**Hand-over after the customer visit: rolling tool chest**

The customer supplies electricians, plumbers and fitters who park, then walk to the job over wet ground and door sills. They want one chest that one person can tow, with power tools and small parts together. Expected volume is 100,000 a year.

**Load and room**
- 25 kg of power tools and 10 kg of small parts; at least 50 litres in all.
- At least 10 compartments for small parts.
- Empty mass 7 kg at most.
- Shut and stowed, it goes in a van bay 750 mm long, 420 mm deep and 460 mm high.

**Getting at things**
- Power tools lift straight out through a clear opening of at least 400 x 240 mm. Nothing may have to be taken off and put on the ground first.
- Small parts stay level within 3 degrees meanwhile, also if the chest is left open all day.
- On a level floor it must not tip with the power tools out and 5 kg of small parts at one end.
- With the tools aboard, people lean on open lids: 50 N at the free edge, without lasting marks.

**Towing**
- Fully loaded on level ground, the hand lifts no more than 150 N, and a pull of 250 N takes the chest over a 15 mm sill.
- In tow the grip is at least 200 mm clear of the chest, to keep it off the user's heels. It must bear 250 N upward or outward.

**Closing**
- Everything stays shut on rough ground. Each fastening closes with one hand and less than 50 N.
- It takes the owner's padlock, with a 6 mm shackle.
- Showers must not wet the contents; it will not be hosed. Vans are unheated: -10 to +40 °C.

The maker is a plastics moulder. Its largest press closes with 850 t.

The designer's answer:

**What the loads ask for**

With 35 kg of contents and a 7 kg chest I have 42 kg, or 412 N, to tow. I take the load as evenly spread and put the wheels at one end. Everything below uses x along the chest from its middle, y across and z up from the floor.

The press limits the body before the van bay does. A tub filling the 750 x 420 mm bay has 0.315 m² of projected area; at 35 MPa in the cavity that needs about 1,120 t. A rim of 618 x 320 mm needs about 700 t, so the tub can be one moulding.

**Reaching the tools past the small parts**

A lift-out tray has to be put on the ground, which the brief rules out. Drawers are the next idea. In a chest 420 mm deep, a drawer drawn 400 mm puts 25 kg of tools 190 mm beyond the front feet: 25 x 190 = 4,750 kg·mm against 17 x 210 = 3,570 holding it back. It tips. Trays hinged like doors spill their contents.

So I use a deep tub covered by two trays that meet in the middle, each on four equal parallel links, two a side. Equal links keep a tray level. They are 186 mm between centres and 86 mm apart, and when shut they lean inward at 46 degrees. A tray must rise 186 x (1 - sin 46°) = 52 mm before it passes upright, so its own weight keeps it shut. After 82 degrees it has moved 244 mm outward and comes down on rests 13 mm above its shut height, clear of the stowed grip. Between the trays' inner edges 476 mm stays open, and the tub is 272 mm wide inside at the top.

The links are PP with 30% glass, because plain PP is several times less stiff and the tray would droop more. Their eyes turn on moulded spigots, held by screws and washers with 0.25 mm of end play. The tray's skirt has a flared mouth to find the rim as it closes.

Each tray has three cells, each halved by a drop-in divider: 12 compartments in all. Each has its own lid, hinged at the outer end on two 4 mm steel pins pushed in from the sides. The lids lap over the bins. Under the middle seam each tray carries half of a gutter that drains outside the rim. The gutters' ends are slanted at 30 degrees so that the closing trays pass each other.

**One latch for four pieces**

Separate hand latches for lids and trays would mean more to shut and more to forget. Instead, one toggle latch on each long side hooks over ears of both lids, and clamps lids to trays and trays to rim. That also locks the links.

A rigid hook would go slack as the plastic creeps, or refuse to close on a tall stack. I make the bail a cranked 3.5 mm spring wire with 3.7 mm of take-up. I estimate 245 N of pull, and 135 to 355 N over 1.5 mm of tolerance either way. The line of pull ends 3.6 mm inside the lever's pin. Opening the lever by its foot, 66 mm from the pin, takes about 245 x 3.6 / 66 = 13 N.

The pull also draws the tub's long wall inward. Ribs under the trays stand 0.6 mm inside that wall and stop it. The lever is glass-filled PA6, since it carries the pull for years in small holes.

**Towing it**

A loop hinged to the chest's end would lift at x = -309, with the axle at x = 227: 412 x 227 / 536 = 175 N, too much. A stiff handle that slides out 251 mm puts the grip at x = -598, and the lift falls to 412 x 227 / 825 = 113 N.

The handle is a steel U whose legs run inside the rim. In each side a sleeve, open below, and a cradle, open above, carry the lifting moment. With 250 N at the grip, each leg bends at the sleeve's mouth by 125 x 335 = 42,000 N·mm. A 16 x 1.5 mm tube has a section modulus of 227 mm³, so it sees 185 MPa; S355 yields at 355. A 1 mm wall would see 252 MPa and leave little for shocks. Stop pins end the stroke, a snap button locks the handle out, and two TPU glides hold it in.

The wheels carry 299 N between them. If all of that stays on them at a 15 mm sill, 125 mm wheels need a pull of about 256 N and 180 mm wheels 198 N. The pull itself shifts some load to the hand, so both figures are upper bounds, but only the larger wheel has a clear margin to 250 N. I take 180 mm, on a 10 mm steel axle through the tub. When the chest is set down, moulded feet brake it.

**Making and assembling it**

At this volume moulds pay for every plastic piece. Tub, trays, lids, dividers and wheels are PP. The tub has a 2.5 mm wall with 1 degree of draft; its ribs and feet are folds of that wall, so that they add no thick places to sink. Side slides form the pivot bosses. One lid has a badge panel, from an insert in the lid mould. TPE tyres are moulded onto the wheels, and an ASA trim snaps in.

The bail comes off a wire former, then is plated and baked. Its strap is stamped, and closed round the wire after plating. The handle is bent twice, pierced and powder coated; its foam grip is cut from extruded tube. Screws, washers, spring pins, the snap button and the axle's star washers are bought.

The order is: glides into the rim, handle with its grip through them, snap button and stop pins; axle, wheels, star washers and trims. On the bench, the pin is riveted in each lever. The pin then pushes up into hooks on the tub, where a moulded pawl snaps under it. Trays get dividers, lids and hinge pins, go on the rim, and receive their links. Last, the bails are sprung into the levers and strapped.

**Check against the brief**

- Contents: room met, about 46 litres in the tub and 11 in the trays, where 50 are asked; 12 compartments, where 10 are. Carrying the 35 kg is to be tested.
- Empty mass: to be weighed; I estimate 5.5 to 6.5 kg.
- Van bay: met, 678 x 376 x 410 mm over grip, wheel trims and lids, in a bay of 750 x 420 x 460.
- Opening: met, 476 x 272 mm (at least 400 x 240), with nothing taken off.
- Level within 3 degrees: I estimate 2.4 degrees with 5 kg at first, but about 3.9 after a day open, as the plastic creeps. Missed: with the 5 kg in the outer compartments, 206 mm out from the rests instead of 137, it can reach 3.9 x 206 / 137 = 5.9. The links and their bosses must be stiffened until that is at most 4, and the inner pivots on the trays must shift until an empty open tray stands 2 degrees high at its outer end, leaving 4 - 2 = 2.
- Tipping: missed with the 5 kg in the outer compartments, otherwise to be tested. I estimate that 5 kg spread evenly in one open tray stands, and about 6 kg tips the empty chest. Filling only the outer compartments, a 3 degree slope, or letting the loaded tray fall open, can tip it too. The axle and the handle end's feet must move outward, at about 4 N more lift per 10 mm, and dampers on the links must slow a falling tray; how far and how strong has to be worked out.
- Leaning on a lid: missed. The lid stops at 110 degrees on blocks 11 mm from its pins, so 50 N becomes 50 x 294 / 11 = 1.3 kN there. I expect whitening at the stops' corners, and the lid bends by about 50 mm. Folding stays must catch each lid well out from its pins, before it meets the blocks; their place has to be worked out so that they clear the compartments.
- Towing: met by calculation for an evenly spread load, 113 N of lift on level ground (limit 150) and a pull of at most 198 N over the sill (limit 250). The lift passes 150 N once the centre of mass lies 150 x 825 / 412 - 227 = 73 mm toward the handle. How far the customer's tools can shift it has to be worked out; if further, the tub needs a partition that keeps the heavy ones near the wheels.
- Grip: clearance met, 267 mm between the drawn-out grip and the chest (at least 200). The tube bears 250 N upward with a factor of 1.9; the plastic sleeves and cradles, and the outward pull on the stops, are to be tested.
- Latches: to be tested; I estimate 23 N to close, 38 N at worst. The lids' snap catches must also shut with less than 50 N, which is still to be measured. Staying shut on rough ground needs a rolling test.
- Padlock: to be tested. Its shackle passes under a bridge in each lid's nose, through a passage 14 mm wide.
- Showers: to be tested; there are laps and gutters but no gasket.
- Cold: drop tests at -10 °C are still to do.
- Heat: not shown. Plastic creeps faster at +40 °C, so the trays' droop and the latches' pull have to be worked out there too, before the links are stiffened.
- Press: met, about 700 t of the 850 t available.

One more trade-off: a tray lifted by one side only will rack, so each lid has a pocket at the middle of its hinged end, to lift the tray by.

Not yet in the model that follows:
- Wider stance and dampers: they hold up release, since a toppling chest can injure.
- Stiffer links and bosses, shifted tray pivots and lid stays: they hold it up too, since the brief needs level trays and lids that can be leaned on.
- Partition in the tub, if the tools can shift too far toward the handle: whether it is needed must be settled before release, since the lift could pass 150 N.

design.py (build123d, millimetres) builds the pieces and their assembly, and ends with product, the parts list, where each made piece names the folder of its shop programs. Its other words: bodies: what moves as one, the first standing still; joins: how the copies of a body hold; joints: a tree, each at 0 in the pose drawn; flexible: thin and springy; stops: copies that meet at the end of a range; loops: pins that close a linkage; followers: pushed along until they touch; rolls: how it runs on the floor; order: each copy with the way it comes from, and how far; show: about six seconds of the product at work; set: formed after fitting; along: threaded on before the wire is fixed; limbs: a latch, tab or flap that bends as part of its piece; carries: the load of its use; yearly: how many are made in a year; spec: the ratings, loads, sizes and flows of such a product. Part 1 of 2:

FILE: design.py
"""Wheeled cantilever tool chest: a tub, two lidded trays on parallel links, two toggle latches and a pull-out handle."""
from functools import cache
from math import asin, atan2, cos, degrees, hypot, radians, sin, sqrt, tan

from build123d import *

DRAFT, SHUT_OFF = 0.6, 3  # ribs, bosses and pockets; where steel shuts on steel
ADD, CUT, KEEP = Mode.ADD, Mode.SUBTRACT, Mode.INTERSECT
ENDS, SIDES = (1, -1), (-1, 1)  # wheel end, handle end; front, back
FAR = 500  # anywhere beyond a piece
PIN_PLAY = 0.1  # all round a steel pin in a moulded seat

# Tub. Tub, trays and lids share one origin: on the floor under the chest's middle.
TUB_WALL, TUB_DRAFT = 2.5, 1
TUB_X, TUB_Y, CORNER_X, CORNER_Y = 289.5, 138.5, 283, 125.5  # at the top; the corners are bevelled
FLOOR_Z, HEEL_X, HEEL_Z, BILGE = 7, 240, 50, 7
STEP, STEP_Z, STEP_LOW_Z = 2.5, 100, 84
PANEL_X, PANEL_Y, PANEL_SLOPE = 271, 78, 30  # sunk end panels, at the floor
RIB_Y, RIB_W, OUTER_RIB_X, INNER_RIB_X, FOOT_BEVEL, PAD_Z = 159.5, 35, 216, 93, 13, 196
RIM_X, RIM_Y, RIM_LOW, RIM_Z, CORNER_Z = 291, 160, 290, 318, 284
END_RIM_X, END_RIM_Y, END_BLOCK_YS, GRILLE_PITCH = 309, 125, (88, 109), 11.6
WEB_XS, GLIDE_L, CRADLE_X = (175, 260), 14, -134
APRON_X, APRON_Z, GUARD_XS, GUARD_Y, GUARD_ZS = 107, 214, (43, 64), 179, (217, 299, 312.5)
WELL_R, WELL_Y = 100, 126
GUSSETS = ((-1, 34), (-10, 24))  # under the outer pivots: along x, and down
SPRUE_PAD_R = 20

# Links and their pivots
LINK_L, LINK_ANGLE, LINK_PITCH, PIVOT_X, PIVOT_Z = 186, 46, 86, 280, 255
REACH, RISE = LINK_L * cos(radians(LINK_ANGLE)), LINK_L * sin(radians(LINK_ANGLE))
TUB_PIVOTS = [(PIVOT_X, PIVOT_Z), (PIVOT_X - LINK_PITCH, PIVOT_Z)]
TRAY_PIVOTS = [(x - REACH, z + RISE) for x, z in TUB_PIVOTS]
OPEN_ANGLE, REST_W = 52, 8  # of the links when a tray lies on its rests
SWING, TRAVEL, LIFT = 180 - LINK_ANGLE - OPEN_ANGLE, REACH + LINK_L * cos(radians(OPEN_ANGLE)), LINK_L * sin(radians(OPEN_ANGLE)) - RISE
EYE_R, EYE_WALL, BAR_W, FLANGE_W, LINK_WEB, RUNG_PITCH, RUNGS = 14, 2.2, 17, 23, 2.5, 12, 12
LINK_Y, LINK_BACK, LINK_FRONT = 172, 8, 10  # the web's back, and the eye's depth behind and before it
BOSS_PLAY, WASHER_PLAY = 0.15, 0.1  # at the faces of an eye; they keep a swinging tray within its skirt's flare
BOSS_Y, SPIGOT_Y, SPIGOT_D, BORE_D, PILOT_D = LINK_Y - LINK_BACK - BOSS_PLAY, 173, 9.7, 10, 3.2
SCREW_D, SCREW_L, WASHER_D, WASHER_T = 4.2, 16, 12, 1

# Tray
WALL = 2
GAP = 1  # from the chest's middle
SKIRT_Z, BAND_Z, LEDGE_Z, TOP_Z = 313, 341, 388, 410
SKIRT_Y, BAND_Y, SIDE_Y = 163, 159, 155
SKIRT_X, BAND_X, END_X, BLOCK_X, BEVEL = 315, 311, 300.5, 307, 18
BUMPER, BUMPER_W, GRILLE_Y = 3, 24, 51
FRONT_X, BIN_X, BIN_Y, BIN_FLOOR, BIN_TOP = 7, 284, 139.3, 319, 397
GUTTER_X, GUTTER_Z, GUTTER_H = -5.6, 355, 8
GUTTER_WALL, GUTTER_PLAY, GUTTER_SCARF, GUTTER_LEAD = 1.6, 0.6, 30, 4  # slanted ends let a closing tray's gutter pass the other tray
CELL_YS, CELL_W, DIVIDER_X, DIVIDER_T, GUIDE_H = (-92, 0, 92), 90.7, 145, 1.8, 30
POST_X, POST_Y, POST_Z = 31, 168, 373
LOCATOR_XS, LOCATOR_Y, LOCATOR_L, LOCATOR_T, LOCATOR_LEAD = (14, 22, 30), TUB_Y - TUB_WALL - 0.6, 16, 1.6, (3, 3.5)
HOOD_X, HOOD_Y, HOOD_R, MOULDING_Z = 45, 178, 19, 366
HINGE_X, HINGE_Z, HINGE_D, KNUCKLE_R = 295, 394, 4, 5
BLOCK_YS, BLOCK_W, RECESS_END_Y, HINGE_END_Y, HINGE_LUG = (59, 102), 22, 128, 133, 3.2
HINGE_PIN_L, HINGE_HEAD_R, HINGE_HEAD_T, HINGE_GRIP = 124, 2.5, 1.2, 0.06
HINGE_PIN_SECTION = [(0, -HINGE_PIN_L), (HINGE_D / 2 - 0.6, -HINGE_PIN_L), (HINGE_D / 2, 2 - HINGE_PIN_L), (HINGE_D / 2, 0), (HINGE_HEAD_R, 0), (HINGE_HEAD_R, HINGE_HEAD_T - 0.4), (HINGE_HEAD_R - 0.6, HINGE_HEAD_T), (0, HINGE_HEAD_T)]

# Lid
LID_X, LID_Y, SLOPE_X, LID_NOTCH, NOSE_Y = 2, 148, 268, 8.5, 13
GROOVES, GROOVE_W, GROOVE_DEPTH, FIELD_Z = ((65, 40), (18, 82), (18, 124)), 22, 6, 408  # each groove's start and y
POCKET_XS, POCKET_Y, POCKET_Z, POCKET_R, POCKET_RIB_PITCH = (208, 279), 38, 386, 110, 6
FINGER_X, FINGER_R, FINGER_Z, PASSAGE_W, BRIDGE_Z = 26, 19, 390.3, 14, 405
PAD_X, PAD_Y, PAD_CELL, PAD_PITCH, STEP_X, STEP_TOP = 22, 35, 6, 8, 10.5, 401
BADGE_XS, BADGE_Y = (92, 182), 22
SHELF_Z, EAR_RIB_XS = POST_Z + 3, (5.5, 16, 26.5)
SHELF_X = 28.5  # ends short of the bends of the spring wire bail
WINDOW_YS, WINDOW_W = (-123, -80.5, -22, 22, 80.5, 123), 8
LID_RIB_XS = (75, DIVIDER_X, 200)
NECK_RIB_YS, NECK_RIB_X, NECK_RIB_Z, NECK_L, NECK_T = (4, 14, 30, 42, 73, 88, 116, 123, 130), 255, 391, 13, 3.5
CATCH_X, CATCH_W, CATCH_TIP, CATCH_ROOT, CATCH_BEND = 55, 14, 379, 404, 5
KEEPER_Y, BARB, BARB_RAMP = LID_Y + 0.3, 1.2, 40  # the lid opens with about 15 N
BARB_Z = LEDGE_Z - WALL - 0.2 - BARB / tan(radians(BARB_RAMP))
CATCH_LEAD = [(KEEPER_Y + BARB - 0.1, BARB_Z - 0.7), (LID_Y - WALL + 0.7, CATCH_TIP)]  # from the barb to the catch's tip; it centres the closing lid
SLOPE = (TOP_Z - HINGE_Z - KNUCKLE_R) / (HINGE_X - SLOPE_X)
NOTCH_RISE = KNUCKLE_R + LID_NOTCH * SLOPE  # this edge of the lid comes down on the hinge blocks
LID_OPEN = degrees(atan2(NOTCH_RISE, -LID_NOTCH) - asin(KNUCKLE_R / hypot(NOTCH_RISE, LID_NOTCH)))

# Latch. Lever and bail have their origin on the lever's pin, with y outward.
LATCH_Y, LATCH_Z = 172, 292.5
LATCH_PIN_D, LATCH_PIN_L, LATCH_HEAD = 4, 64, (6, 1)
MOUNT_X, MOUNT_RIB_X, MOUNT_Z = 21, 13, 283
SEAT_Y, SEAT_Z = RIM_Y + 1.2, 270  # the apron is thicker behind the mount
PAWL_W, PAWL_T, PAWL_LEAN, PAWL_TIP, PAWL_ROOT, PAWL_BEND = 18, 2, 24, (LATCH_Y + 0.4, LATCH_Z - 2.7), 271, 8
LEVER_X, WAIST_X, TIP_X, LEVER_L, LEVER_WALL = 31, 21, 26, 72, 2.8
WIRE_D, WIRE_R, BAIL_X, BAIL_END_X = 3.5, 8, 35.5, 9
BAIL_PIVOT, BAIL_KNEE = (0, -36.5), (5, 68)
BAIL_PULL, BAIL_PRESET = 0.2, 12  # into the shelf, and degrees more at the free knees: 3.7 of take-up and about 245 N when shut
BAIL_TOP = (-12, SHELF_Z + WIRE_D / 2 - BAIL_PULL - LATCH_Z)  # its line of pull passes 3.6 inside the pin
BAIL_HALF = [(BAIL_END_X, *BAIL_PIVOT), (BAIL_X, *BAIL_PIVOT), (BAIL_X, *BAIL_KNEE), (BAIL_X, *BAIL_TOP)]
BAIL_PATH = BAIL_HALF + [(-x, y, z) for x, y, z in reversed(BAIL_HALF)]
BAIL_LEAN = degrees(atan2(BAIL_KNEE[0] - BAIL_PIVOT[0], BAIL_KNEE[1] - BAIL_PIVOT[1]))
STRAP_T, STRAP_W, STRAP_END_W, STRAP_FLARE_X, STRAP_UP, STRAP_CURL = 1, 14, 28, 32, 50.5, 270
STRAP_PANEL, STRAP_SINK = (44, 6), 0.4

# Handle, with its origin in the middle of the crossbar
TUBE_D, TUBE_WALL, HANDLE_X, HANDLE_Y, HANDLE_Z, HANDLE_R = 16, 1.5, -598, 148, 301, 40
GRIP_D, GRIP_L, GRIP_BORE = 26, 210, 15
FINGER_ROOM = 25  # behind the stowed grip
STROKE = -HANDLE_X - END_RIM_X - GRIP_D / 2 - FINGER_ROOM
STOP_D, STOP_L, STOP_X = 4, 24, -106
GLIDE_X, GLIDE_TOP, GLIDE_BORE, LEG_PLAY, LEG_EDGE = WEB_XS[1] + TUB_WALL, 11, (16.4, 15), 0.5, 0.8
GUIDE_R = TUBE_D / 2 + LEG_PLAY
BUTTON_D, BUTTON_HOLE, BUTTON_STAND, BUTTON_W, BUTTON_T, BUTTON_ARM, BUTTON_BEND = 6, 6.3, 3, 7, 0.5, 28.75, 6
BUTTON_X, BUTTON_SEAT = CRADLE_X - BUTTON_D / 2 - 0.3, sqrt((TUBE_D - 2 * TUBE_WALL) ** 2 - BUTTON_W ** 2) / 2 + 0.2  # the leaf presses in the bore
LEG_L = WEB_XS[0] - 0.3 - STROKE - HANDLE_X  # pushed home, the legs meet the webs at the wheel end
HANDLE_PATH = [(LEG_L, HANDLE_Y, 0), (0, HANDLE_Y, 0), (0, -HANDLE_Y, 0), (LEG_L, -HANDLE_Y, 0)]

# Wheels, with z outward from the tyre's inner edge
AXLE_X, AXLE_D, WHEEL_R, WHEEL_Y, WHEEL_W = 227, 10, 90, 130, 56
TREAD, TREAD_BLOCKS, SHOULDER, TRIM_R, TRIM_BORE_R = 4, 14, 4.5, 74, 68
WHEEL_WALL, WEB_Z, HUB_R, HUB_TOP, FACE_Z, JOURNAL_L, RIM_RIBS, RIB_FOOT = 2.5, 24, 8, 50, 52.5, 44, 30, 3
SPOKES, SPOKE_TURN, SPOKE_GAP, SPOKE_WS, CAP_R, STUD_R = 6, -5, 4.4, (24, 17), 25, 18
HOOK_ANGLES, HOOK_W, HOOK_BARB, HOOK_Z, STAR_D = (90, 210, 330), 8, 0.8, WEB_Z - 0.3, 18.7
AXLE_L, AXLE_EDGE = 2 * (WHEEL_Y + WHEEL_W), 0.8
RIM_R, SPOKE_ANGLES = WHEEL_R - TREAD, range(0, 360, 360 // SPOKES)
WHEEL_SKIN = [(RIM_R, 0), (RIM_R - 0.6, FACE_Z - 2), (RIM_R - 2.6, FACE_Z)]  # where the tyre bonds
TRIM_BACK = [(STAR_D / 2 + 0.8, HUB_TOP + 1), (CAP_R - 2, HUB_TOP + 1), (CAP_R + 1, FACE_Z + 0.5), (TRIM_BORE_R - 8, FACE_Z + 2.7), (TRIM_BORE_R - 1, FACE_Z), (TRIM_R, FACE_Z)]


def prism(axis, outlines, start, end, angle=DRAFT, mode=ADD, grow=0):
    """Sketches an outline, or a tuple of them, in (y, z), (x, z) or (x, y) and extrudes it along x, y or z. It narrows from start to end by the draft angle."""
    plane = {"x": Plane.YZ.offset(start), "y": Plane.XZ.offset(-start), "z": Plane.XY.offset(start)}[axis]
    way = Vector(*[(a == axis) * (end - start) for a in "xyz"])
    with BuildPart() as feature:
        with BuildSketch(plane):
            for outline in outlines if isinstance(outlines, tuple) else [outlines]:
                Polygon(*outline, align=None) if isinstance(outline, list) else add(outline)
            if grow:
                offset(amount=grow, kind=Kind.INTERSECTION)
        extrude(amount=way.length, dir=way.normalized())
    solids = feature.solids()
    if angle:
        solids = [s.draft([f for f in s.faces() if abs(f.normal_at().dot(way)) < 1e-6], Plane(plane.origin, z_dir=way), angle) for s in solids]
    add(solids, mode=mode)


def turned(section):
    """Revolves a section (r, z) about z."""
    with BuildSketch(Plane.XZ) as sketch:
        Polygon(*section, align=None)
    revolve(sketch.sketch, Axis.Z)


def rect(u0, u1, v0, v1):
    return [(u0, v0), (u1, v0), (u1, v1), (u0, v1)]


def span(middle, width):
    return middle - width / 2, middle + width / 2


def about_u(half):
    """The whole of an outline that is symmetric in its first coordinate."""
    return half + [(-u, v) for u, v in reversed(half)]


def about_v(half):
    return half + [(u, -v) for u, v in reversed(half)]


def disc(u, v, r, bore=0):
    with BuildSketch() as sketch:
        with Locations((u, v)):
            Circle(r)
            if bore:
                Circle(bore, mode=CUT)
    return sketch.sketch


def notch(u, v, r, to, angle=1):
    """A round-ended notch that opens toward the height `to`."""
    flare = r + abs(to - v) * tan(radians(angle))
    with BuildSketch() as sketch:
        Polygon((u - r, v), (u + r, v), (u + flare, to), (u - flare, to), align=None)
        add(disc(u, v, r))
    return sketch.sketch


def both_sides(part):
    return [part, part.mirror(Plane.XZ)]


def four_corners(part):
    return both_sides(part) + both_sides(part.mirror(Plane.YZ))


def pivot_boss(x, z, root):
    """A ribbed hollow boss that ends in the spigot on which a link turns."""
    with BuildSketch() as cells:
        add(disc(0, 0, EYE_R - EYE_WALL, SPIGOT_D / 2))
        with PolarLocations(EYE_R / 2, 3):
            Rectangle(EYE_R, 1.6, mode=CUT)
    with BuildPart() as boss:
        prism("y", disc(0, 0, EYE_R + (BOSS_Y - root) * tan(radians(DRAFT))), root, BOSS_Y)
        prism("y", cells.sketch, BOSS_Y, root + WALL, mode=CUT)
        prism("y", disc(0, 0, SPIGOT_D / 2), BOSS_Y, SPIGOT_Y, 0)
    return boss.part.moved(Pos(x, 0, z))


@cache
def tub_body(t):
    """The tub's outer form, or with t = TUB_WALL the room in it. Ribs, feet, wheel wells and the axle's tunnel are folds of the wall."""
    plan = about_u(about_v([(CORNER_X, TUB_Y), (TUB_X, CORNER_Y)]))
    bilge_y = TUB_Y - (RIM_Z - FLOOR_Z) * tan(radians(TUB_DRAFT)) - BILGE
    with BuildPart() as step:
        prism("y", [(-FAR, -20), (-INNER_RIB_X, -20), (-INNER_RIB_X, STEP_LOW_Z), (-OUTER_RIB_X, STEP_Z + 5), (-OUTER_RIB_X - 5, STEP_Z), (-FAR, STEP_Z)], -FAR, FAR, 0, grow=t)
        prism("z", [(x + STEP, y) for x, y in plan], RIM_Z, -30, TUB_DRAFT, CUT, -t - STEP)
    with BuildPart() as ribs:
        rib = about_u(about_v([(RIB_W / 2, RIB_Y), (RIB_W / 2 + 1, WELL_Y - 10)]))
        prism("z", tuple([(end * x + u, v) for u, v in rib] for x in (OUTER_RIB_X, INNER_RIB_X) for end in ENDS), RIM_Z, t, grow=-t)
        if not t:
            fillet([e for e in ribs.edges() if e.length > RIM_LOW and abs(e.center().Y) > TUB_Y], 2)
        prism("x", about_u([(RIB_Y - FOOT_BEVEL - 10, -10), (RIB_Y - FOOT_BEVEL + 20, 20), (RIB_Y - FOOT_BEVEL + 20, FAR)]), -FAR, FAR, 0, KEEP, -t)
        prism("x", about_u([(RIB_Y + 20, -20), (RIB_Y + 20, PAD_Z + 22), (TUB_Y - 20, PAD_Z - 8)]), OUTER_RIB_X - RIB_W, FAR, 0, CUT, t)  # ends above the wheel
    with BuildPart() as well:
        prism("y", notch(0, 0, WELL_R + 5, -120), 30, 0, 10, grow=t)
    with BuildPart() as tunnel:  # the axle runs through it
        prism("y", notch(AXLE_X, WHEEL_R, AXLE_D / 2 + 0.2, -10, 4), -FAR, FAR, 0, grow=t)
        if not t:
            prism("z", about_v([(0, WELL_Y - 3.3), (FAR, WELL_Y - 3.3)]), 0, WHEEL_R + AXLE_D, mode=KEEP)
    with BuildPart() as body:
        prism("z", plan, RIM_Z, FLOOR_Z + t, TUB_DRAFT, grow=-t)
        add(step.part, mode=CUT)
        panel = [(PANEL_X, PANEL_Y), (PANEL_X + 30, PANEL_Y + 30 * tan(radians(PANEL_SLOPE)))]
        prism("z", tuple(about_v([(end * x, y) for x, y in panel]) for end in ENDS), 0, RIM_Z + 1, TUB_DRAFT, CUT, t)
        prism("y", about_u([(HEEL_X - 14, 0), (TUB_X + 14, HEEL_Z + 10), (TUB_X + 14, FAR)]), -FAR, FAR, 0, KEEP, -t)
        prism("x", about_u([(bilge_y - FLOOR_Z, 0), (bilge_y + 30, FLOOR_Z + 30), (bilge_y + 30, FAR)]), -FAR, FAR, 0, KEEP, -t)
        add([*both_sides(well.part.moved(Pos(AXLE_X, WELL_Y - t, WHEEL_R) * Rot(X=-TUB_DRAFT))), tunnel.part], mode=CUT)
        add(ribs.part)
        prism("z", disc(0, 0, SPRUE_PAD_R), FLOOR_Z + TUB_WALL, t, 30, grow=-t)
    return body.part


@cache
def rim_from_below():
    """What is hollowed from below: the handle's channel and sleeves, the guard ribs and the hooks for the latch pins"""
    channel, top = (WELL_Y, RIM_Y - TUB_WALL + 0.2), RIM_Z - TUB_WALL
    guide = notch(HANDLE_Y, HANDLE_Z, GUIDE_R, CORNER_Z - 5)
    with BuildPart() as quarter:
        prism("z", rect(-10, INNER_RIB_X - 10, *channel), APRON_Z - 5, top)
        prism("z", rect(INNER_RIB_X, WEB_XS[0], *channel), CORNER_Z - 5, top)
        prism("z", rect(OUTER_RIB_X, WEB_XS[1], *channel), CORNER_Z - 5, HANDLE_Z - 2)
        prism("x", guide, OUTER_RIB_X, GLIDE_X + 0.5, 0)  # the sleeve in which a leg lifts the chest
        with BuildPart():
            prism("z", rect(*GUARD_XS, HANDLE_Y, GUARD_Y), APRON_Z - 5, GUARD_ZS[2] - TUB_WALL, grow=-TUB_WALL)
            prism("x", [(0, 0), (GUARD_Y, 0), (GUARD_Y, GUARD_ZS[1] - 12), (GUARD_Y - 10, RIM_Z), (0, RIM_Z)], 0, FAR, 0, KEEP)
        prism("x", notch(LATCH_Y, LATCH_Z, LATCH_PIN_D / 2 + PIN_PLAY, MOUNT_Z - 1), MOUNT_RIB_X - 4, MOUNT_X + 2, 0)
    with BuildPart() as passage:  # only the web at the handle end lets the leg through
        prism("x", guide, 1 - WEB_XS[0], -WEB_XS[0] - TUB_WALL - 0.5, 0)
    with BuildPart() as cradle:  # bears the leg's tail; the snap button locks against its end
        prism("x", notch(HANDLE_Y, HANDLE_Z, GUIDE_R + 2.8, RIM_Z), CRADLE_X - 1, -INNER_RIB_X, 0)
        prism("z", rect(CRADLE_X - 0.3, 0, 0, FAR), RIM_Z, CORNER_Z, mode=KEEP)
    with BuildPart() as hollows:
        add(four_corners(quarter.part) + both_sides(passage.part))
        add([tub_body(0), *both_sides(cradle.part)], mode=CUT)
    return hollows.part


def saddle(x0, x1, z):
    """A round seat for a leg, open at the top"""
    with BuildPart() as seat:
        prism("x", notch(HANDLE_Y, z, GUIDE_R, RIM_Z + 1, DRAFT), x0 - 3, x1 + 3, 0)
        prism("z", rect(x0, x1, 0, FAR), z - GUIDE_R - 1, RIM_Z + 2, -SHUT_OFF, KEEP)
    return seat.part

@cache
def rim_from_above():
    """What is hollowed from above: the troughs over the pivots and sleeves, the cells of the end rims and the saddles of the handle's legs."""
    near, far, wall = TUB_Y + 0.2, RIM_Y - TUB_WALL, TUB_X + 0.2
    panel, mouth, (block_in, block_out) = PANEL_X + RIM_Z * tan(radians(TUB_DRAFT)) + 0.2, GLIDE_X + GLIDE_L + TUB_WALL, END_BLOCK_YS
    with BuildPart() as quarter:
        prism("z", rect(OUTER_RIB_X + RIB_W / 2 + 0.5, WEB_XS[1], near, far), RIM_Z, HANDLE_Z + 6)
        prism("x", disc(HANDLE_Y, HANDLE_Z, GUIDE_R + TUB_WALL), OUTER_RIB_X, GLIDE_X, 0, CUT)
        cells = [rect(panel, FAR, k * GRILLE_PITCH + 1, (k + 1) * GRILLE_PITCH - 1) for k in range(4)]
        cells += [[(panel, 4 * GRILLE_PITCH + 1), (FAR, 4 * GRILLE_PITCH + 1), (FAR, block_in - 1), (wall, block_in - 1), (wall, PANEL_Y + 4), (panel, PANEL_Y - 3.5)],
                  rect(wall, END_RIM_X - TUB_WALL, block_in + 1, block_out - 1), rect(wall, FAR, block_out + 1, END_RIM_Y - 2),
                  rect(WEB_XS[0] + TUB_WALL, OUTER_RIB_X - RIB_W / 2 - 0.5, near, far)]
        prism("z", tuple(cells), RIM_Z, RIM_LOW + TUB_WALL)
        corner = [(mouth, near), (CORNER_X + 0.2, near), (wall, CORNER_Y), (FAR, CORNER_Y), (FAR, far), (mouth, far)]
        prism("z", (rect(GLIDE_X, GLIDE_X + GLIDE_L, near, far), corner), RIM_Z, CORNER_Z + TUB_WALL)
    first, trough, cradle, *others = [rib + edge for rib in (-OUTER_RIB_X, -INNER_RIB_X, INNER_RIB_X) for edge in span(0, RIB_W - 2)]
    with BuildPart() as saddles:
        add([saddle(*span(x, 4), HANDLE_Z) for x in (1 - mouth, trough)] + [saddle(CRADLE_X - 0.5, cradle + 2, HANDLE_Z)])
        add([saddle(*span(x, 4), HANDLE_Z + TUBE_D - STOP_L - 3) for x in (first, *others)])  # stop pin and button pass these
        prism("y", [(cradle + 2.2, RIM_LOW - 0.4), (cradle - 4, HANDLE_Z - TUBE_D / 2), (cradle + 2.2, HANDLE_Z)], *span(HANDLE_Y, BUTTON_D + 1), 0)  # a ramp that presses the button in
    with BuildPart() as hollows:
        add(four_corners(quarter.part) + both_sides(saddles.part))
    return hollows.part

def latch_pawl(filled=False):
    """Leans out of the apron, springs under the latch pin and props it in its hooks. filled: with the room behind it"""
    (y, z), lean = PAWL_TIP, tan(radians(PAWL_LEAN))
    foot = [(RIM_Y - 1, RIM_LOW), (RIM_Y - 1, z - (y - RIM_Y + 1) / lean), (y, z)]
    back = [(y - PAWL_T, z), (y - PAWL_T - (z - PAWL_ROOT) * lean, PAWL_ROOT), (SEAT_Y + 0.2, PAWL_ROOT), (SEAT_Y, RIM_LOW)]
    with BuildPart() as pawl:
        prism("x", foot + ([(y, RIM_LOW)] if filled else back), -PAWL_W, PAWL_W, 0)
        prism("z", rect(*span(0, PAWL_W), 0, FAR), RIM_LOW, APRON_Z, SHUT_OFF, KEEP)
    return pawl.part


def pilot_holes(pivots, depth):
    """For the pivot screws"""
    with BuildPart() as holes:
        prism("y", tuple(disc(x, z, PILOT_D / 2) for x, z in pivots), SPIGOT_Y, SPIGOT_Y - depth, 0.5)
    return holes.part


def axle_bore():
    """The axle's seat; the wheels and their star washers keep it in"""
    with BuildPart() as bore:
        prism("y", disc(AXLE_X, WHEEL_R, AXLE_D / 2 + PIN_PLAY), WHEEL_Y, WELL_Y - 8, 0)
    return bore.part


def make_tub():
    inside, root, front = WELL_Y - 6, END_RIM_Y + 1, LATCH_Y + LATCH_PIN_D / 2 + 2.2
    with BuildPart() as quarter:
        # rim, corner block and the apron behind the latch
        prism("z", [(-5, inside), (PANEL_X, inside), (PANEL_X, -5), (END_RIM_X, -5), (END_RIM_X, END_RIM_Y), (RIM_X, END_RIM_Y), (RIM_X, RIM_Y), (-5, RIM_Y)], RIM_LOW, RIM_Z)
        prism("x", [(inside, RIM_LOW), (inside, RIM_LOW - 1), (RIM_Y, RIM_LOW)], WEB_XS[0], OUTER_RIB_X, 0)
        prism("y", rect(WEB_XS[1], RIM_X + 0.2, CORNER_Z, RIM_LOW + 1), root, RIM_Y - 0.1)
        prism("z", rect(-5, APRON_X, inside, RIM_Y), RIM_LOW, APRON_Z)
        with BuildPart():  # guard rib
            for end in (GUARD_ZS[0], GUARD_ZS[2]):
                prism("z", rect(*GUARD_XS, HANDLE_Y, GUARD_Y), RIM_LOW, end)
            prism("x", [(0, 0), (GUARD_Y + 1, 0), (GUARD_Y + 1, GUARD_ZS[1] - 4), (GUARD_Y - 6, RIM_Z), (0, RIM_Z)], 0, FAR, 0, KEEP)
        for end in (SEAT_Z, SKIRT_Z - 1):
            prism("z", rect(-5, GUARD_XS[0] + 1, HANDLE_Y, SEAT_Y), RIM_LOW, end)
        with BuildPart():  # latch mount: a plate on ribs
            for end in (MOUNT_Z, SKIRT_Z - 1):
                prism("z", (rect(-5, MOUNT_X, front - 2.2, front), *[rect(x - 2.8, x, HANDLE_Y, front) for x in (MOUNT_RIB_X, MOUNT_X)]), RIM_LOW, end)
            prism("x", [(0, 0), (front + 1, 0), (front + 1, LATCH_Z + 4), (LATCH_Y - 6, SKIRT_Z), (0, SKIRT_Z)], -FAR, FAR, 0, KEEP)
        for x, z in TUB_PIVOTS:
            add(pivot_boss(x, z, root))
            prism("y", rect(*span(x, 2.6), z + EYE_R - 1, RIM_LOW + 1), root, RIM_Y - 1)
        for along, down in GUSSETS:
            with BuildPart():
                prism("y", rect(*span(PIVOT_X + along, 2.8), PIVOT_Z - down, PIVOT_Z - 9), root, BOSS_Y - 1)
                prism("x", [(0, PIVOT_Z - down - 4), (HANDLE_Y - 3, PIVOT_Z - down + 2), (BOSS_Y, PIVOT_Z - EYE_R - 1), (BOSS_Y, FAR), (0, FAR)], 0, FAR, 0, KEEP)
        split(bisect_by=Plane.YZ)
        split(bisect_by=Plane.XZ, keep=Keep.BOTTOM)
    with BuildPart() as seat:
        prism("y", disc(AXLE_X, WHEEL_R, HUB_R + 1), WELL_Y - 1, WHEEL_Y - 0.5, 5)
    with BuildPart() as rest:  # ribs on the sleeve, on which the open tray's inner wall lies
        x, ys = TRAVEL + FRONT_X + WALL / 2, span(HANDLE_Y, REST_W)
        prism("z", (rect(*span(x, TUB_WALL), *ys), *[rect(x - REST_W, GLIDE_X - 0.2, *span(y, TUB_WALL)) for y in ys]), HANDLE_Z + GUIDE_R + 0.3, RIM_Z + LIFT)
    with BuildPart() as tub:
        add([tub_body(0), *four_corners(quarter.part), *both_sides(seat.part), *both_sides(latch_pawl())])
        add([tub_body(TUB_WALL), rim_from_below(), rim_from_above(), *both_sides(axle_bore()), *four_corners(pilot_holes(TUB_PIVOTS, SPIGOT_Y - TUB_Y + 5))], mode=CUT)
        add(four_corners(rest.part))
    return tub.part


def knuckle_spans(play, end=HINGE_END_Y):
    """The stretches of y between the tray's hinge blocks."""
    edges = [edge for y in BLOCK_YS for edge in span(y, BLOCK_W + 2 * play)] + [end - play]
    edges = sorted(edges + [-y for y in edges])
    return list(zip(edges[::2], edges[1::2]))


@cache
def tray_shell(t):
    """The tray's outer wall with its band, skirt, posts and hinge blocks, or with t = WALL the room behind them."""
    def banded(x, y):
        tip, flank = x + BUMPER, y - BEVEL - BUMPER_W
        return about_v([(-10, y), (tip - BEVEL, y), (tip, y - BEVEL), (tip, flank), (x, flank - BUMPER), (x, GRILLE_Y + 2), (x - 2, GRILLE_Y)])
    with BuildPart() as wall:
        prism("z", about_v([(-10, SIDE_Y), (BLOCK_X + 0.5 - BEVEL, SIDE_Y), (BLOCK_X + 0.5, SIDE_Y - BEVEL)]), SKIRT_Z, LEDGE_Z - t if t else TOP_Z, grow=-t)
        prism("z", tuple(rect(END_X, FAR, *ys) for ys in knuckle_spans(0, RECESS_END_Y)), TOP_Z + 1, SKIRT_Z, mode=CUT, grow=t)
    with BuildPart() as shell:
        add(wall.part)
        prism("z", banded(SKIRT_X, SKIRT_Y), SKIRT_Z, RIM_Z + WALL - t, grow=-t)
        if t:  # the skirt's mouth is flared, to find the rim
            prism("z", banded(SKIRT_X, SKIRT_Y), SKIRT_Z, RIM_Z, 14, grow=-t / 2)
        else:
            prism("z", banded(SKIRT_X, SKIRT_Y), RIM_Z + WALL, RIM_Z + 2 * WALL, 60, grow=-(RIM_Z + WALL - SKIRT_Z) * tan(radians(DRAFT)))
        prism("z", banded(BAND_X, BAND_Y), SKIRT_Z, BAND_Z - t, grow=-t)
        prism("z", banded(BAND_X, BAND_Y), BAND_Z - t, BAND_Z - t + 2.5, 55, grow=-t - (BAND_Z - t - SKIRT_Z) * tan(radians(DRAFT)))
        prism("z", rect(-10, POST_X, -POST_Y, POST_Y), SKIRT_Z, POST_Z - t, grow=-t)
    return shell.part


@cache
def tray_from_below():
    """The room between the outer wall and the bin, under the gutter and in the hinge blocks"""
    with BuildPart() as hollow:
        add(tray_shell(WALL))
        prism("z", rect(FRONT_X, BIN_X, -BIN_Y, BIN_Y), LEDGE_Z, BIN_FLOOR, mode=CUT)
        prism("z", rect(-FAR, POST_X + 3.5, -FAR, FAR), TOP_Z, POST_Z - WALL, mode=CUT)
        for start, end in ((-FAR, TOP_Z), (FRONT_X - 0.4, RIM_Z)):  # the inner wall
            prism("z", rect(start, FRONT_X + WALL + 0.4, -FAR, FAR), GUTTER_Z, end, -DRAFT if end > GUTTER_Z else DRAFT, CUT)
        prism("z", disc(BIN_X / 2, 0, SPRUE_PAD_R), BIN_FLOOR + WALL, SKIRT_Z, 30, CUT)
        for y in (side * y for y in BLOCK_YS for side in SIDES):
            prism("z", rect(HINGE_X + HINGE_D / 2 + WALL + 0.2, BLOCK_X - 2.5, *span(y, BLOCK_W - 2 * WALL)), LEDGE_Z - 3, HINGE_Z + KNUCKLE_R - WALL)
            prism("y", notch(HINGE_X, HINGE_Z, HINGE_D / 2 + PIN_PLAY, LEDGE_Z - 3), *span(y, BLOCK_W + 1), 0)
    return hollow.part


def tray_cells():
    """Three cells, each with guides for a divider and slots for the lid's ribs and nose"""
    floor = BIN_FLOOR + WALL
    with BuildPart() as cells:
        prism("z", tuple(rect(FRONT_X + WALL, BIN_X - WALL, *span(y, CELL_W)) for y in CELL_YS), BIN_TOP, floor)
        guides = [rect(*span(x, 2), *span(edge, 7.6)) for x in span(DIVIDER_X, DIVIDER_T + 2.3) for y in CELL_YS for edge in span(y, CELL_W)]
        prism("z", tuple(guides), floor, floor + GUIDE_H, mode=CUT)
        prism("z", disc(BIN_X / 2, 0, SPRUE_PAD_R - WALL), floor, SKIRT_Z + WALL, 30)
        prism("z", tuple(rect(BIN_X - WALL - 1, BIN_X + 1, *span(side * y, 3.4)) for y in NECK_RIB_YS + BLOCK_YS for side in SIDES), BIN_TOP, NECK_RIB_Z - 0.7)
        prism("z", rect(0, FRONT_X + WALL + 1, *span(0, PASSAGE_W + 2 * WALL + 3)), BIN_TOP, FINGER_Z - WALL - 0.5)
    return cells.part


def hexagon(u, v, r):
    return [(u + r * sin(radians(a)), v + r * cos(radians(a))) for a in range(0, 360, 60)]


def hinge_holes():
    """The seat in which a hinge pin's knurl bites, and the window through which it is pushed in."""
    with BuildPart() as holes:
        prism("y", hexagon(HINGE_X, HINGE_Z, HINGE_HEAD_R + 1), SIDE_Y, HINGE_END_Y + HINGE_LUG + 0.3)
        prism("y", disc(HINGE_X, HINGE_Z, (HINGE_D - HINGE_GRIP) / 2), SIDE_Y, HINGE_END_Y - 0.5, 0)
    return holes.part


def make_tray():
    (outer_x, pivot_z), (inner_x, _) = TRAY_PIVOTS
    lean, root, roof, lug = radians(LINK_ANGLE), SIDE_Y - 1.5, pivot_z + HOOD_R, HINGE_END_Y + HINGE_LUG
    with BuildSketch() as hood:  # a roof over the pivots, running on as a rib beside the outer link
        knee = outer_x + HOOD_R * tan(lean / 2)
        Polygon((HOOD_X, RIM_LOW), (HOOD_X, roof), (knee, roof), (knee + (roof - RIM_LOW) / tan(lean), RIM_LOW), align=None)
        fillet(hood.vertices().group_by(Axis.Y)[-1].sort_by(Axis.X)[-1], HOOD_R)
        fillet(hood.vertices().group_by(Axis.Y)[-1].sort_by(Axis.X)[0], HOOD_R / 2)
    with BuildPart() as side:
        prism("y", hood.sketch, root, HOOD_Y, grow=0.3)
        prism("y", tuple(disc(x, roof - EYE_R + 2, EYE_R) for x, _ in TRAY_PIVOTS), root, POST_Y)  # humps over the pivots
        prism("y", hood.sketch, HOOD_Y, root, mode=CUT, grow=-WALL)
        prism("x", [(0, RIM_Z + 1), (SKIRT_Y - 0.5, RIM_Z + 1), (POST_Y, pivot_z), (HOOD_Y + 1, pivot_z + 10), (HOOD_Y + 1, FAR), (0, FAR)], 0, FAR, 0, KEEP)
        add([pivot_boss(x, z, root - 1) for x, z in TRAY_PIVOTS])
        prism("y", (rect(inner_x + EYE_R - 1, outer_x - EYE_R + 1, *span(pivot_z, WALL)), rect(*span((inner_x + outer_x) / 2, WALL), pivot_z, roof - 1)), root, BOSS_Y - 1)
        prism("y", rect(HOOD_X + 1, knee + (roof - MOULDING_Z) / tan(lean) - 2, *span(MOULDING_Z, WALL)), root, BAND_Y - 1, 5)
    with BuildPart() as grille:
        prism("z", tuple(rect(END_X - 0.5, END_X + 5, *span(k * GRILLE_PITCH, 3)) for k in range(-3, 4)), BAND_Z, LEDGE_Z - 1)
        prism("y", [(END_X, LEDGE_Z), (BLOCK_X, LEDGE_Z - 8), (BLOCK_X, LEDGE_Z)], -GRILLE_Y, GRILLE_Y, 0, CUT)
        prism("y", [(BAND_X - 3, RIM_Z + 1), (BAND_X, RIM_Z + 1), (BAND_X - 0.5, RIM_Z + 7), (BAND_X - 3, RIM_Z + 8)], 3 - GRILLE_Y, GRILLE_Y - 3, 0)
    chase, slant = POST_Y - WALL - (GUTTER_Z - SKIRT_Z) * tan(radians(DRAFT)), tan(radians(GUTTER_SCARF))
    with BuildPart() as gutter:  # each tray's lies under one half of the gap between the lids, and drains outside the rim
        spout, dam, trough = chase - 1.5, GUTTER_PLAY + GUTTER_WALL / cos(radians(GUTTER_SCARF)), (GUTTER_X + GUTTER_WALL, FRONT_X - 0.3)
        scarf = [(x, GUTTER_PLAY - x * slant) for x in (GUTTER_X, FRONT_X + 1)]
        prism("z", scarf + [(FRONT_X + 1, spout), (GUTTER_X + GUTTER_LEAD, spout), (GUTTER_X, spout - GUTTER_LEAD * slant)], GUTTER_Z, GUTTER_Z + GUTTER_H)
        prism("z", [(x, dam - x * slant) for x in trough] + [(x, chase) for x in reversed(trough)], GUTTER_Z + GUTTER_H, GUTTER_Z + WALL, mode=CUT)
    with BuildPart() as locators:  # ribs under the floor drop inside the tub's rim and hold it out against the latch's pull
        prism("z", tuple(rect(*span(x, LOCATOR_T), LOCATOR_Y - LOCATOR_L, LOCATOR_Y) for x in LOCATOR_XS), BIN_FLOOR, SKIRT_Z)
        prism("x", [(LOCATOR_Y, SKIRT_Z), (LOCATOR_Y - LOCATOR_LEAD[0], SKIRT_Z), (LOCATOR_Y, SKIRT_Z + LOCATOR_LEAD[1])], 0, FAR, 0, CUT)
    with BuildPart() as tray:
        add(tray_shell(0))
        # the sides fall toward the hinge; the lid lies between them on a ledge, its ears on the posts
        prism("y", [(SLOPE_X, TOP_Z), (HINGE_X - 2, HINGE_Z + 5), (FAR, HINGE_Z + 5), (FAR, FAR), (SLOPE_X, FAR)], -FAR, FAR, 0, CUT)
        bay = [(-FAR, SIDE_Y - 3), (BLOCK_X - BEVEL - 1.5, SIDE_Y - 3), (HINGE_X + 8.5, lug + 0.6), (HINGE_X + 8.5, lug), (HINGE_X - 5, lug), (HINGE_X - 5, HINGE_END_Y), (FAR, HINGE_END_Y)]
        prism("z", (about_v(bay), rect(-FAR, HOOD_X, -FAR, FAR)), TOP_Z, LEDGE_Z, mode=CUT)
        prism("z", tuple(rect(-FAR, POST_X + 1.5, s * BIN_Y, s * FAR) for s in SIDES), TOP_Z, POST_Z, mode=CUT)
        prism("z", tuple(rect(HINGE_X - KNUCKLE_R, BLOCK_X - 0.3, *span(s * y, BLOCK_W - 0.5)) for y in BLOCK_YS for s in SIDES), LEDGE_Z, HINGE_Z + KNUCKLE_R)
        prism("z", rect(-10, BIN_X, -BIN_Y, BIN_Y), LEDGE_Z, BIN_TOP)
        add([grille.part, *both_sides(side.part)])
        prism("z", rect(-FAR, GAP, -FAR, FAR), SKIRT_Z, TOP_Z, -DRAFT, CUT)
        prism("z", rect(-FAR, FRONT_X - 0.4, -chase, chase), GUTTER_Z, TOP_Z, -DRAFT, CUT)
        prism("z", tuple(rect(*span(CATCH_X, CATCH_W + 4), s * (LID_Y - 5), s * KEEPER_Y) for s in SIDES), LEDGE_Z - WALL, LEDGE_Z, -DRAFT, CUT)  # for the lid's catches
        add([tray_from_below(), tray_cells(), *both_sides(hinge_holes()), *both_sides(pilot_holes(TRAY_PIVOTS, SPIGOT_Y - SIDE_Y + 1))], mode=CUT)
        add([gutter.part, *both_sides(locators.part)])
    return tray.part


def make_divider():
    """Stands between the guides of a cell"""
    high, top = BIN_TOP - BIN_FLOOR - WALL, CELL_W / 2 - 0.25
    with BuildPart() as divider:
        prism("x", about_u([(top - high * tan(radians(DRAFT)), 0), (top, high)]), *span(0, DIVIDER_T), 0)
        prism("x", rect(-15, 15, *span(high - 7, 1.5)), DIVIDER_T / 2, 3.4, 3)  # finger ledge
    return divider.part

@cache
def lid_body(t):
    """The lid's outer form, or with t = WALL the room under it."""
    narrow, flank = HINGE_END_Y - 0.5, t / cos(radians(30))
    with BuildPart() as pocket:
        with BuildSketch(Plane.XZ) as scoop:
            Polygon((-POCKET_R - 6, TOP_Z + 4), (TOP_Z - POCKET_Z - POCKET_R, POCKET_Z), (-10, POCKET_Z), (-10, TOP_Z + 4), align=None)
            fillet(scoop.vertices().group_by(Axis.Y)[0].sort_by(Axis.X)[0], 30)
            if t:
                offset(amount=t, kind=Kind.INTERSECTION)
        add(revolve(scoop.sketch, Axis.Z, 120, mode=Mode.PRIVATE).moved(Pos(POCKET_XS[0] + POCKET_R) * Rot(Z=-60)))
        with BuildSketch() as plan:
            Polygon(*rect(0, POCKET_XS[1], -POCKET_Y, POCKET_Y), align=None)
            fillet(plan.vertices(), 5)
        prism("z", plan.sketch, TOP_Z + 1, POCKET_Z - 3, 3, KEEP, t)
    with BuildPart() as body:
        prism("z", about_v([(LID_X, LID_Y), (SLOPE_X + 4, LID_Y), (SLOPE_X + 4 + LID_Y - narrow, narrow), (HINGE_X + 5 * t, narrow)]), POST_Z, TOP_Z - t, grow=-t)
        prism("y", [(0, 0), (0, TOP_Z - 17), (13, TOP_Z + 5), (SLOPE_X - 5 / SLOPE, TOP_Z + 5), (FAR, TOP_Z - (FAR - SLOPE_X) * SLOPE), (FAR, 0)], -FAR, FAR, 0, KEEP, -t)
        prism("x", about_u([(LID_Y + 5, 0), (LID_Y + 5, TOP_Z - 10), (LID_Y - 10, TOP_Z + 5)]), -FAR, FAR, 0, KEEP, -t)
        for y in (side * y for _, y in GROOVES[1:] for side in SIDES):  # sunk facets in the bevel
            prism("y", [(0, TOP_Z - 11), (4.1, TOP_Z - 11), (11.2, TOP_Z + 1), (0, TOP_Z + 1)], *span(y, GROOVE_W + 2 * t), 0, CUT, t)
        prism("z", rect(-FAR, STEP_X, 3 - GRILLE_Y, GRILLE_Y - 3), TOP_Z, STEP_TOP - t, mode=CUT, grow=t)  # a step on each side of the nose
        prism("z", about_v([(GAP, NOSE_Y), (GAP + 12, NOSE_Y + 12), (FINGER_X, NOSE_Y + 12)]), POST_Z, FIELD_Z - t, grow=-t)
        prism("z", rect(-FAR, FAR, -GRILLE_Y, GRILLE_Y), TOP_Z, FIELD_Z - t, 30, CUT, flank)
        prism("z", tuple(rect(x, FAR, *span(side * y, GROOVE_W)) for x, y in GROOVES for side in SIDES), TOP_Z, TOP_Z - GROOVE_DEPTH - t, 30, CUT, flank)
        add(pocket.part, mode=CUT)
        prism("z", hexagon(FINGER_X, 0, FINGER_R), TOP_Z, FINGER_Z - t, 10, CUT, t)
        prism("z", about_v([(-5, PASSAGE_W / 2 + 0.3), (FINGER_X, PASSAGE_W / 2 - 0.3)]), TOP_Z, FINGER_Z - t, mode=CUT, grow=t)  # from the finger well through the nose
    return body.part


def window_slots():
    """Where the knuckles pass under the pins instead of over them."""
    with BuildPart() as slots:
        prism("z", tuple(rect(0, FAR, *span(y, WINDOW_W)) for y in WINDOW_YS), HINGE_Z + KNUCKLE_R + 2, HINGE_Z - KNUCKLE_R - 2, SHUT_OFF)
    return slots.part


def pin_channel(to):
    with BuildPart() as channel:
        prism("y", notch(HINGE_X, HINGE_Z, HINGE_D / 2 + 0.15, to), -LID_Y, LID_Y, 0)
        add(window_slots(), mode=KEEP if to > HINGE_Z else CUT)
    return channel.part

@cache
def make_lid():
    under, bar, groove, (catch_in, catch_out) = BIN_TOP + 0.5, LATCH_Y + BAIL_TOP[0], WIRE_D / 2 + 0.3, span(CATCH_X, CATCH_W)
    with BuildPart() as room:  # with ribs across it, over the partitions, and behind the knuckles and stops
        add(lid_body(WALL))
        prism("z", tuple(rect(*span(x, 1.4), -FAR, FAR) for x in LID_RIB_XS), TOP_Z, under, mode=CUT)
        prism("z", tuple(rect(0, POCKET_XS[1], *span(y / 2, 1.4)) for y in CELL_YS if y), TOP_Z, under, mode=CUT)
        for ys, end in ((NECK_RIB_YS, HINGE_X - 2), (BLOCK_YS, HINGE_X - LID_NOTCH - 0.6)):
            prism("z", tuple(rect(NECK_RIB_X, end, *span(side * y, 1.6)) for y in ys for side in SIDES), TOP_Z, NECK_RIB_Z, mode=CUT)
        neck = HINGE_Z + KNUCKLE_R - NECK_T  # the plate is thicker between the stops and the knuckles
        prism("y", [(HINGE_X, neck), (HINGE_X - NECK_L, neck + NECK_L * SLOPE), (HINGE_X - NECK_L - 4, TOP_Z), (HINGE_X, TOP_Z)], -FAR, FAR, 0, CUT)
    with BuildPart() as ear:  # the bail's top bar lies between the ribs and the lip
        prism("z", tuple(rect(*span(x, 3.2), LID_Y - 6, POST_Y) for x in EAR_RIB_XS), SHELF_Z, TOP_Z)
        prism("x", [(0, POST_Z), (bar - groove, POST_Z), (bar - groove, SHELF_Z + 5), (LID_Y + 1, TOP_Z - 2), (LID_Y - 5, TOP_Z - 0.5), (0, TOP_Z - 0.5)], 0, POST_X, 0, KEEP)
        prism("z", rect(GAP, SHELF_X, LID_Y - 1, POST_Y), POST_Z, SHELF_Z, 0)
        prism("z", rect(GAP, SHELF_X, bar + groove, POST_Y - 1.5), SHELF_Z, SHELF_Z + 4.5, 10)
    with BuildPart() as reliefs:  # the skirt laps over the bin's walls, and stays long only at the ears and as a catch on each side
        prism("z", (rect(POST_X, catch_in - 1, END_RIM_Y, FAR), rect(catch_out + 1, FAR, END_RIM_Y, FAR), rect(-5, FRONT_X, -5, LID_Y - 3)), POST_Z - 1, FINGER_Z - WALL)
        prism("z", rect(POST_X, SLOPE_X, END_RIM_Y, FAR), POST_Z - 1, CATCH_TIP, 0)
        prism("z", tuple(rect(x, x + 2, LID_Y - 4, FAR) for x in (catch_in - 2, catch_out)), POST_Z - 1, CATCH_ROOT)
        prism("x", CATCH_LEAD + [(KEEPER_Y + BARB, CATCH_TIP)], catch_in - 1, catch_out + 1, 0)
        prism("z", rect(SLOPE_X - 2, FAR, END_RIM_Y, FAR), POST_Z - 1, under)
        prism("z", tuple(rect(HINGE_X - LID_NOTCH, FAR, *span(y, BLOCK_W + 1)) for y in BLOCK_YS), POST_Z, TOP_Z, 0)
    with BuildPart() as side:
        tip, back = KEEPER_Y + BARB, LID_Y - 0.5  # the barb's ramp lets go when the nose is lifted
        prism("x", [(back, BARB_Z + (tip - back) / tan(radians(BARB_RAMP))), (tip, BARB_Z), *CATCH_LEAD], *span(CATCH_X, CATCH_W - 2), 0)
        prism("z", rect(*span(PAD_X, 2 * PAD_PITCH + 2), *span(PAD_Y, 3 * PAD_PITCH + 2)), FIELD_Z, FIELD_Z + 0.7, 30)  # chequered pad
        prism("z", tuple(rect(*span(x, PAD_CELL), *span(PAD_Y + k * PAD_PITCH, PAD_CELL)) for x in span(PAD_X, PAD_PITCH) for k in (-1, 0, 1)), FIELD_Z + 0.7, FIELD_Z, 30, CUT)
    with BuildPart() as knuckles:
        flat = HINGE_X - KNUCKLE_R + 1
        for ys in knuckle_spans(0.5):
            prism("y", (rect(flat - 1, HINGE_X - 2, HINGE_Z, HINGE_Z + KNUCKLE_R), disc(HINGE_X, HINGE_Z, KNUCKLE_R)), *ys, 0)
        prism("z", rect(0, flat, -FAR, FAR), HINGE_Z - KNUCKLE_R, TOP_Z, mode=CUT)
    with BuildPart() as lid:
        add([lid_body(0), *both_sides(ear.part)])
        prism("z", tuple(rect(POCKET_XS[1] - 3, POCKET_XS[1] + 1, *span(k * POCKET_RIB_PITCH, 2.4)) for k in range(-5, 6)), POCKET_Z - 1, TOP_Z - GROOVE_DEPTH - 1, 1.5)
        add([room.part, *both_sides(reliefs.part)], mode=CUT)
        add([knuckles.part, *both_sides(side.part)])
        prism("z", rect(GAP + 0.5, STEP_X - 0.5, *span(0, PASSAGE_W + 2)), BRIDGE_Z, FIELD_Z, 0)  # a finger hooks under it, or the shackle of a padlock
        add([pin_channel(HINGE_Z - KNUCKLE_R - 1), pin_channel(HINGE_Z + KNUCKLE_R + 2)], mode=CUT)
    return lid.part


def make_badge_lid():
    with BuildPart() as lid:
        add(make_lid())
        prism("z", rect(*BADGE_XS, -BADGE_Y, BADGE_Y), FIELD_Z, FIELD_Z + 1.5, 30)
        prism("z", rect(*BADGE_XS, -BADGE_Y, BADGE_Y), FIELD_Z + 1.5, FIELD_Z + 0.3, 30, CUT, -6)
    return lid.part


def make_link():
    """Along x, with its ladder face toward +z."""
    ends, inner, pocket_r, seat = span(0, LINK_L), BAR_W / 2 - EYE_WALL, WASHER_D / 2 + 0.5, SPIGOT_Y - WASHER_PLAY - LINK_Y
    with BuildSketch() as ladder:
        Rectangle(LINK_L, 2 * inner)
        with GridLocations(RUNG_PITCH, 0, RUNGS, 1):
            Rectangle(1.6, BAR_W, mode=CUT)
        add([disc(x, 0, EYE_R) for x in ends], mode=CUT)
    with BuildSketch() as eye:
        add(disc(0, 0, EYE_R - EYE_WALL, pocket_r + EYE_WALL))
        with PolarLocations(EYE_R / 2, 4):
            Rectangle(EYE_R, 1.8, mode=CUT)
    with BuildPart() as link:
        prism("z", rect(*ends, *span(0, FLANGE_W)), 0, LINK_WEB, 0)
        prism("z", rect(*ends, *span(0, BAR_W)), 0, LINK_FRONT)
        prism("z", ladder.sketch, LINK_FRONT, LINK_WEB, mode=CUT)
        prism("z", tuple(rect(*ends, side * inner, side * BAR_W / 2) for side in SIDES), 0, -LINK_WEB, 3)
        for end in (LINK_FRONT, -LINK_BACK):
            prism("z", tuple(disc(x, 0, EYE_R) for x in ends), 0, end)
        prism("z", tuple(Pos(x) * eye.sketch for x in ends), LINK_FRONT, LINK_WEB - LINK_BACK, mode=CUT)
        prism("z", tuple(disc(x, 0, pocket_r) for x in ends), LINK_FRONT, seat, mode=CUT)
        prism("z", tuple(disc(x, 0, BORE_D / 2) for x in ends), seat, -LINK_BACK, 0, CUT)
        prism("z", tuple(disc(x, 0, BORE_D / 2 + 0.5) for x in ends), -LINK_BACK, 1 - LINK_BACK, 45, CUT)  # lead-in
    return link.part


@cache
def lever_body(t):
    """The lever's outer form, or with t = LEVER_WALL the room behind its face."""
    fork = MOUNT_X + 0.5
    face = about_u([(fork, -11), (fork, 5), (LEVER_X, 5), (LEVER_X, -17), (WAIST_X, -29), (WAIST_X, -52), (TIP_X, -58), (TIP_X, -LEVER_L)])
    profile = [(-20, 11), (0.5, 11), (9.5, -16), (6.5, -56), (10, -60), (10, -FAR), (-20, -FAR)]
    with BuildPart() as body:
        prism("y", face, RIM_Y - LATCH_Y - 2, 12, grow=-t)
        prism("x", profile, -FAR, FAR, 0, KEEP, -t)
    return body.part


def lever_holes():
    with BuildPart() as holes:
        prism("x", disc(0, 0, LATCH_PIN_D / 2 + PIN_PLAY), LEVER_X + 1, MOUNT_X, 0)
        prism("x", disc(*BAIL_PIVOT, WIRE_D / 2 + 0.15), WAIST_X + 1, WAIST_X - LEVER_WALL - 1, 0)
    return holes.part


def make_lever():
    heel = RIM_Y - LATCH_Y - 0.3  # lies on the tub when shut
    with BuildPart() as lever:
        add(lever_body(0))
        add([lever_body(LEVER_WALL), lever_holes(), lever_holes().mirror(Plane.YZ)], mode=CUT)
        prism("x", [(-4.5, 10), (-4.5, -10), (heel, -30), (heel, -46), (3, -LEVER_L - 1), (20, -LEVER_L - 1), (20, 10)], -FAR, FAR, 0, KEEP)
        prism("y", tuple(rect(-WAIST_X, WAIST_X, *span(z, 1.8)) for z in span(6 - LEVER_L, 4.5)), 10, 10.7, 30)  # grip ribs
        prism("y", rect(*span(0, PAWL_W + 3), -20, 0), heel, -2, mode=CUT)  # clears the pawl
    return lever.part


def make_bail():
    """Cranked, so that it stretches like a spring as the lever passes over centre."""
    with BuildPart() as bail:
        with BuildLine() as path:
            FilletPolyline(*BAIL_PATH, radius=WIRE_R)
        with BuildSketch(Plane(BAIL_PATH[0], z_dir=(1, 0, 0))):
            Circle(WIRE_D / 2)
        sweep(path=path.line)
    return bail.part


def make_strap(curl=STRAP_CURL):
    """Closed round both legs of the bail, which run along z at y = 0. What a smaller curl leaves over stays straight."""
    middle = (WIRE_D + STRAP_T) / 2
    with BuildPart() as strap:
        with BuildSketch():
            with BuildLine():
                Line((0, middle), (BAIL_X, middle))
                arc = CenterArc((BAIL_X, 0), middle, 90, -curl)
                if curl < STRAP_CURL:
                    Line(arc @ 1, arc @ 1 + (arc % 1) * radians(STRAP_CURL - curl) * middle)
            trace(line_width=STRAP_T)
            mirror(about=Plane.YZ)
        extrude(amount=STRAP_END_W / 2, both=True)
        with BuildSketch(Plane.XZ.offset(-WIRE_D / 2 - STRAP_T)):
            with GridLocations(0, STRAP_W + STRAP_END_W, 1, 2):
                RectangleRounded(2 * STRAP_FLARE_X, STRAP_END_W, (STRAP_END_W - STRAP_W) / 2)
        extrude(amount=STRAP_T, mode=CUT)
        for y, mode in ((WIRE_D / 2, ADD), (WIRE_D / 2 + STRAP_T, CUT)):  # sunk panel
            with BuildSketch(Plane.XZ.offset(-y)):
                SlotOverall(*[size + 2 * STRAP_SINK for size in STRAP_PANEL])
            extrude(amount=STRAP_SINK, taper=45, mode=mode)
    return strap.part


def make_axle():
    with BuildPart() as axle:
        Cylinder(AXLE_D / 2, AXLE_L, rotation=(90, 0, 0))
        chamfer(axle.edges().filter_by(GeomType.CIRCLE), AXLE_EDGE)
    return axle.part


def make_hinge_pin():
    """Along z, with its head on z = 0, a knurl under it and a point at the other end."""
    with BuildPart() as pin:
        turned(HINGE_PIN_SECTION)
    return pin.part


def make_latch_pin(riveted=True):
    """Along y, with a head at -y. Its tail is riveted to a second head, or still stands out."""
    across, high = LATCH_HEAD
    tail = 0 if riveted else high * (across ** 2 / LATCH_PIN_D ** 2 - 1)
    with BuildPart() as pin:
        prism("y", disc(0, 0, LATCH_PIN_D / 2), -LATCH_PIN_L / 2, LATCH_PIN_L / 2 + tail, 0)
        for side in SIDES if riveted else SIDES[:1]:
            prism("y", disc(0, 0, across / 2), side * LATCH_PIN_L / 2, side * (LATCH_PIN_L / 2 - high), 0)
    return pin.part
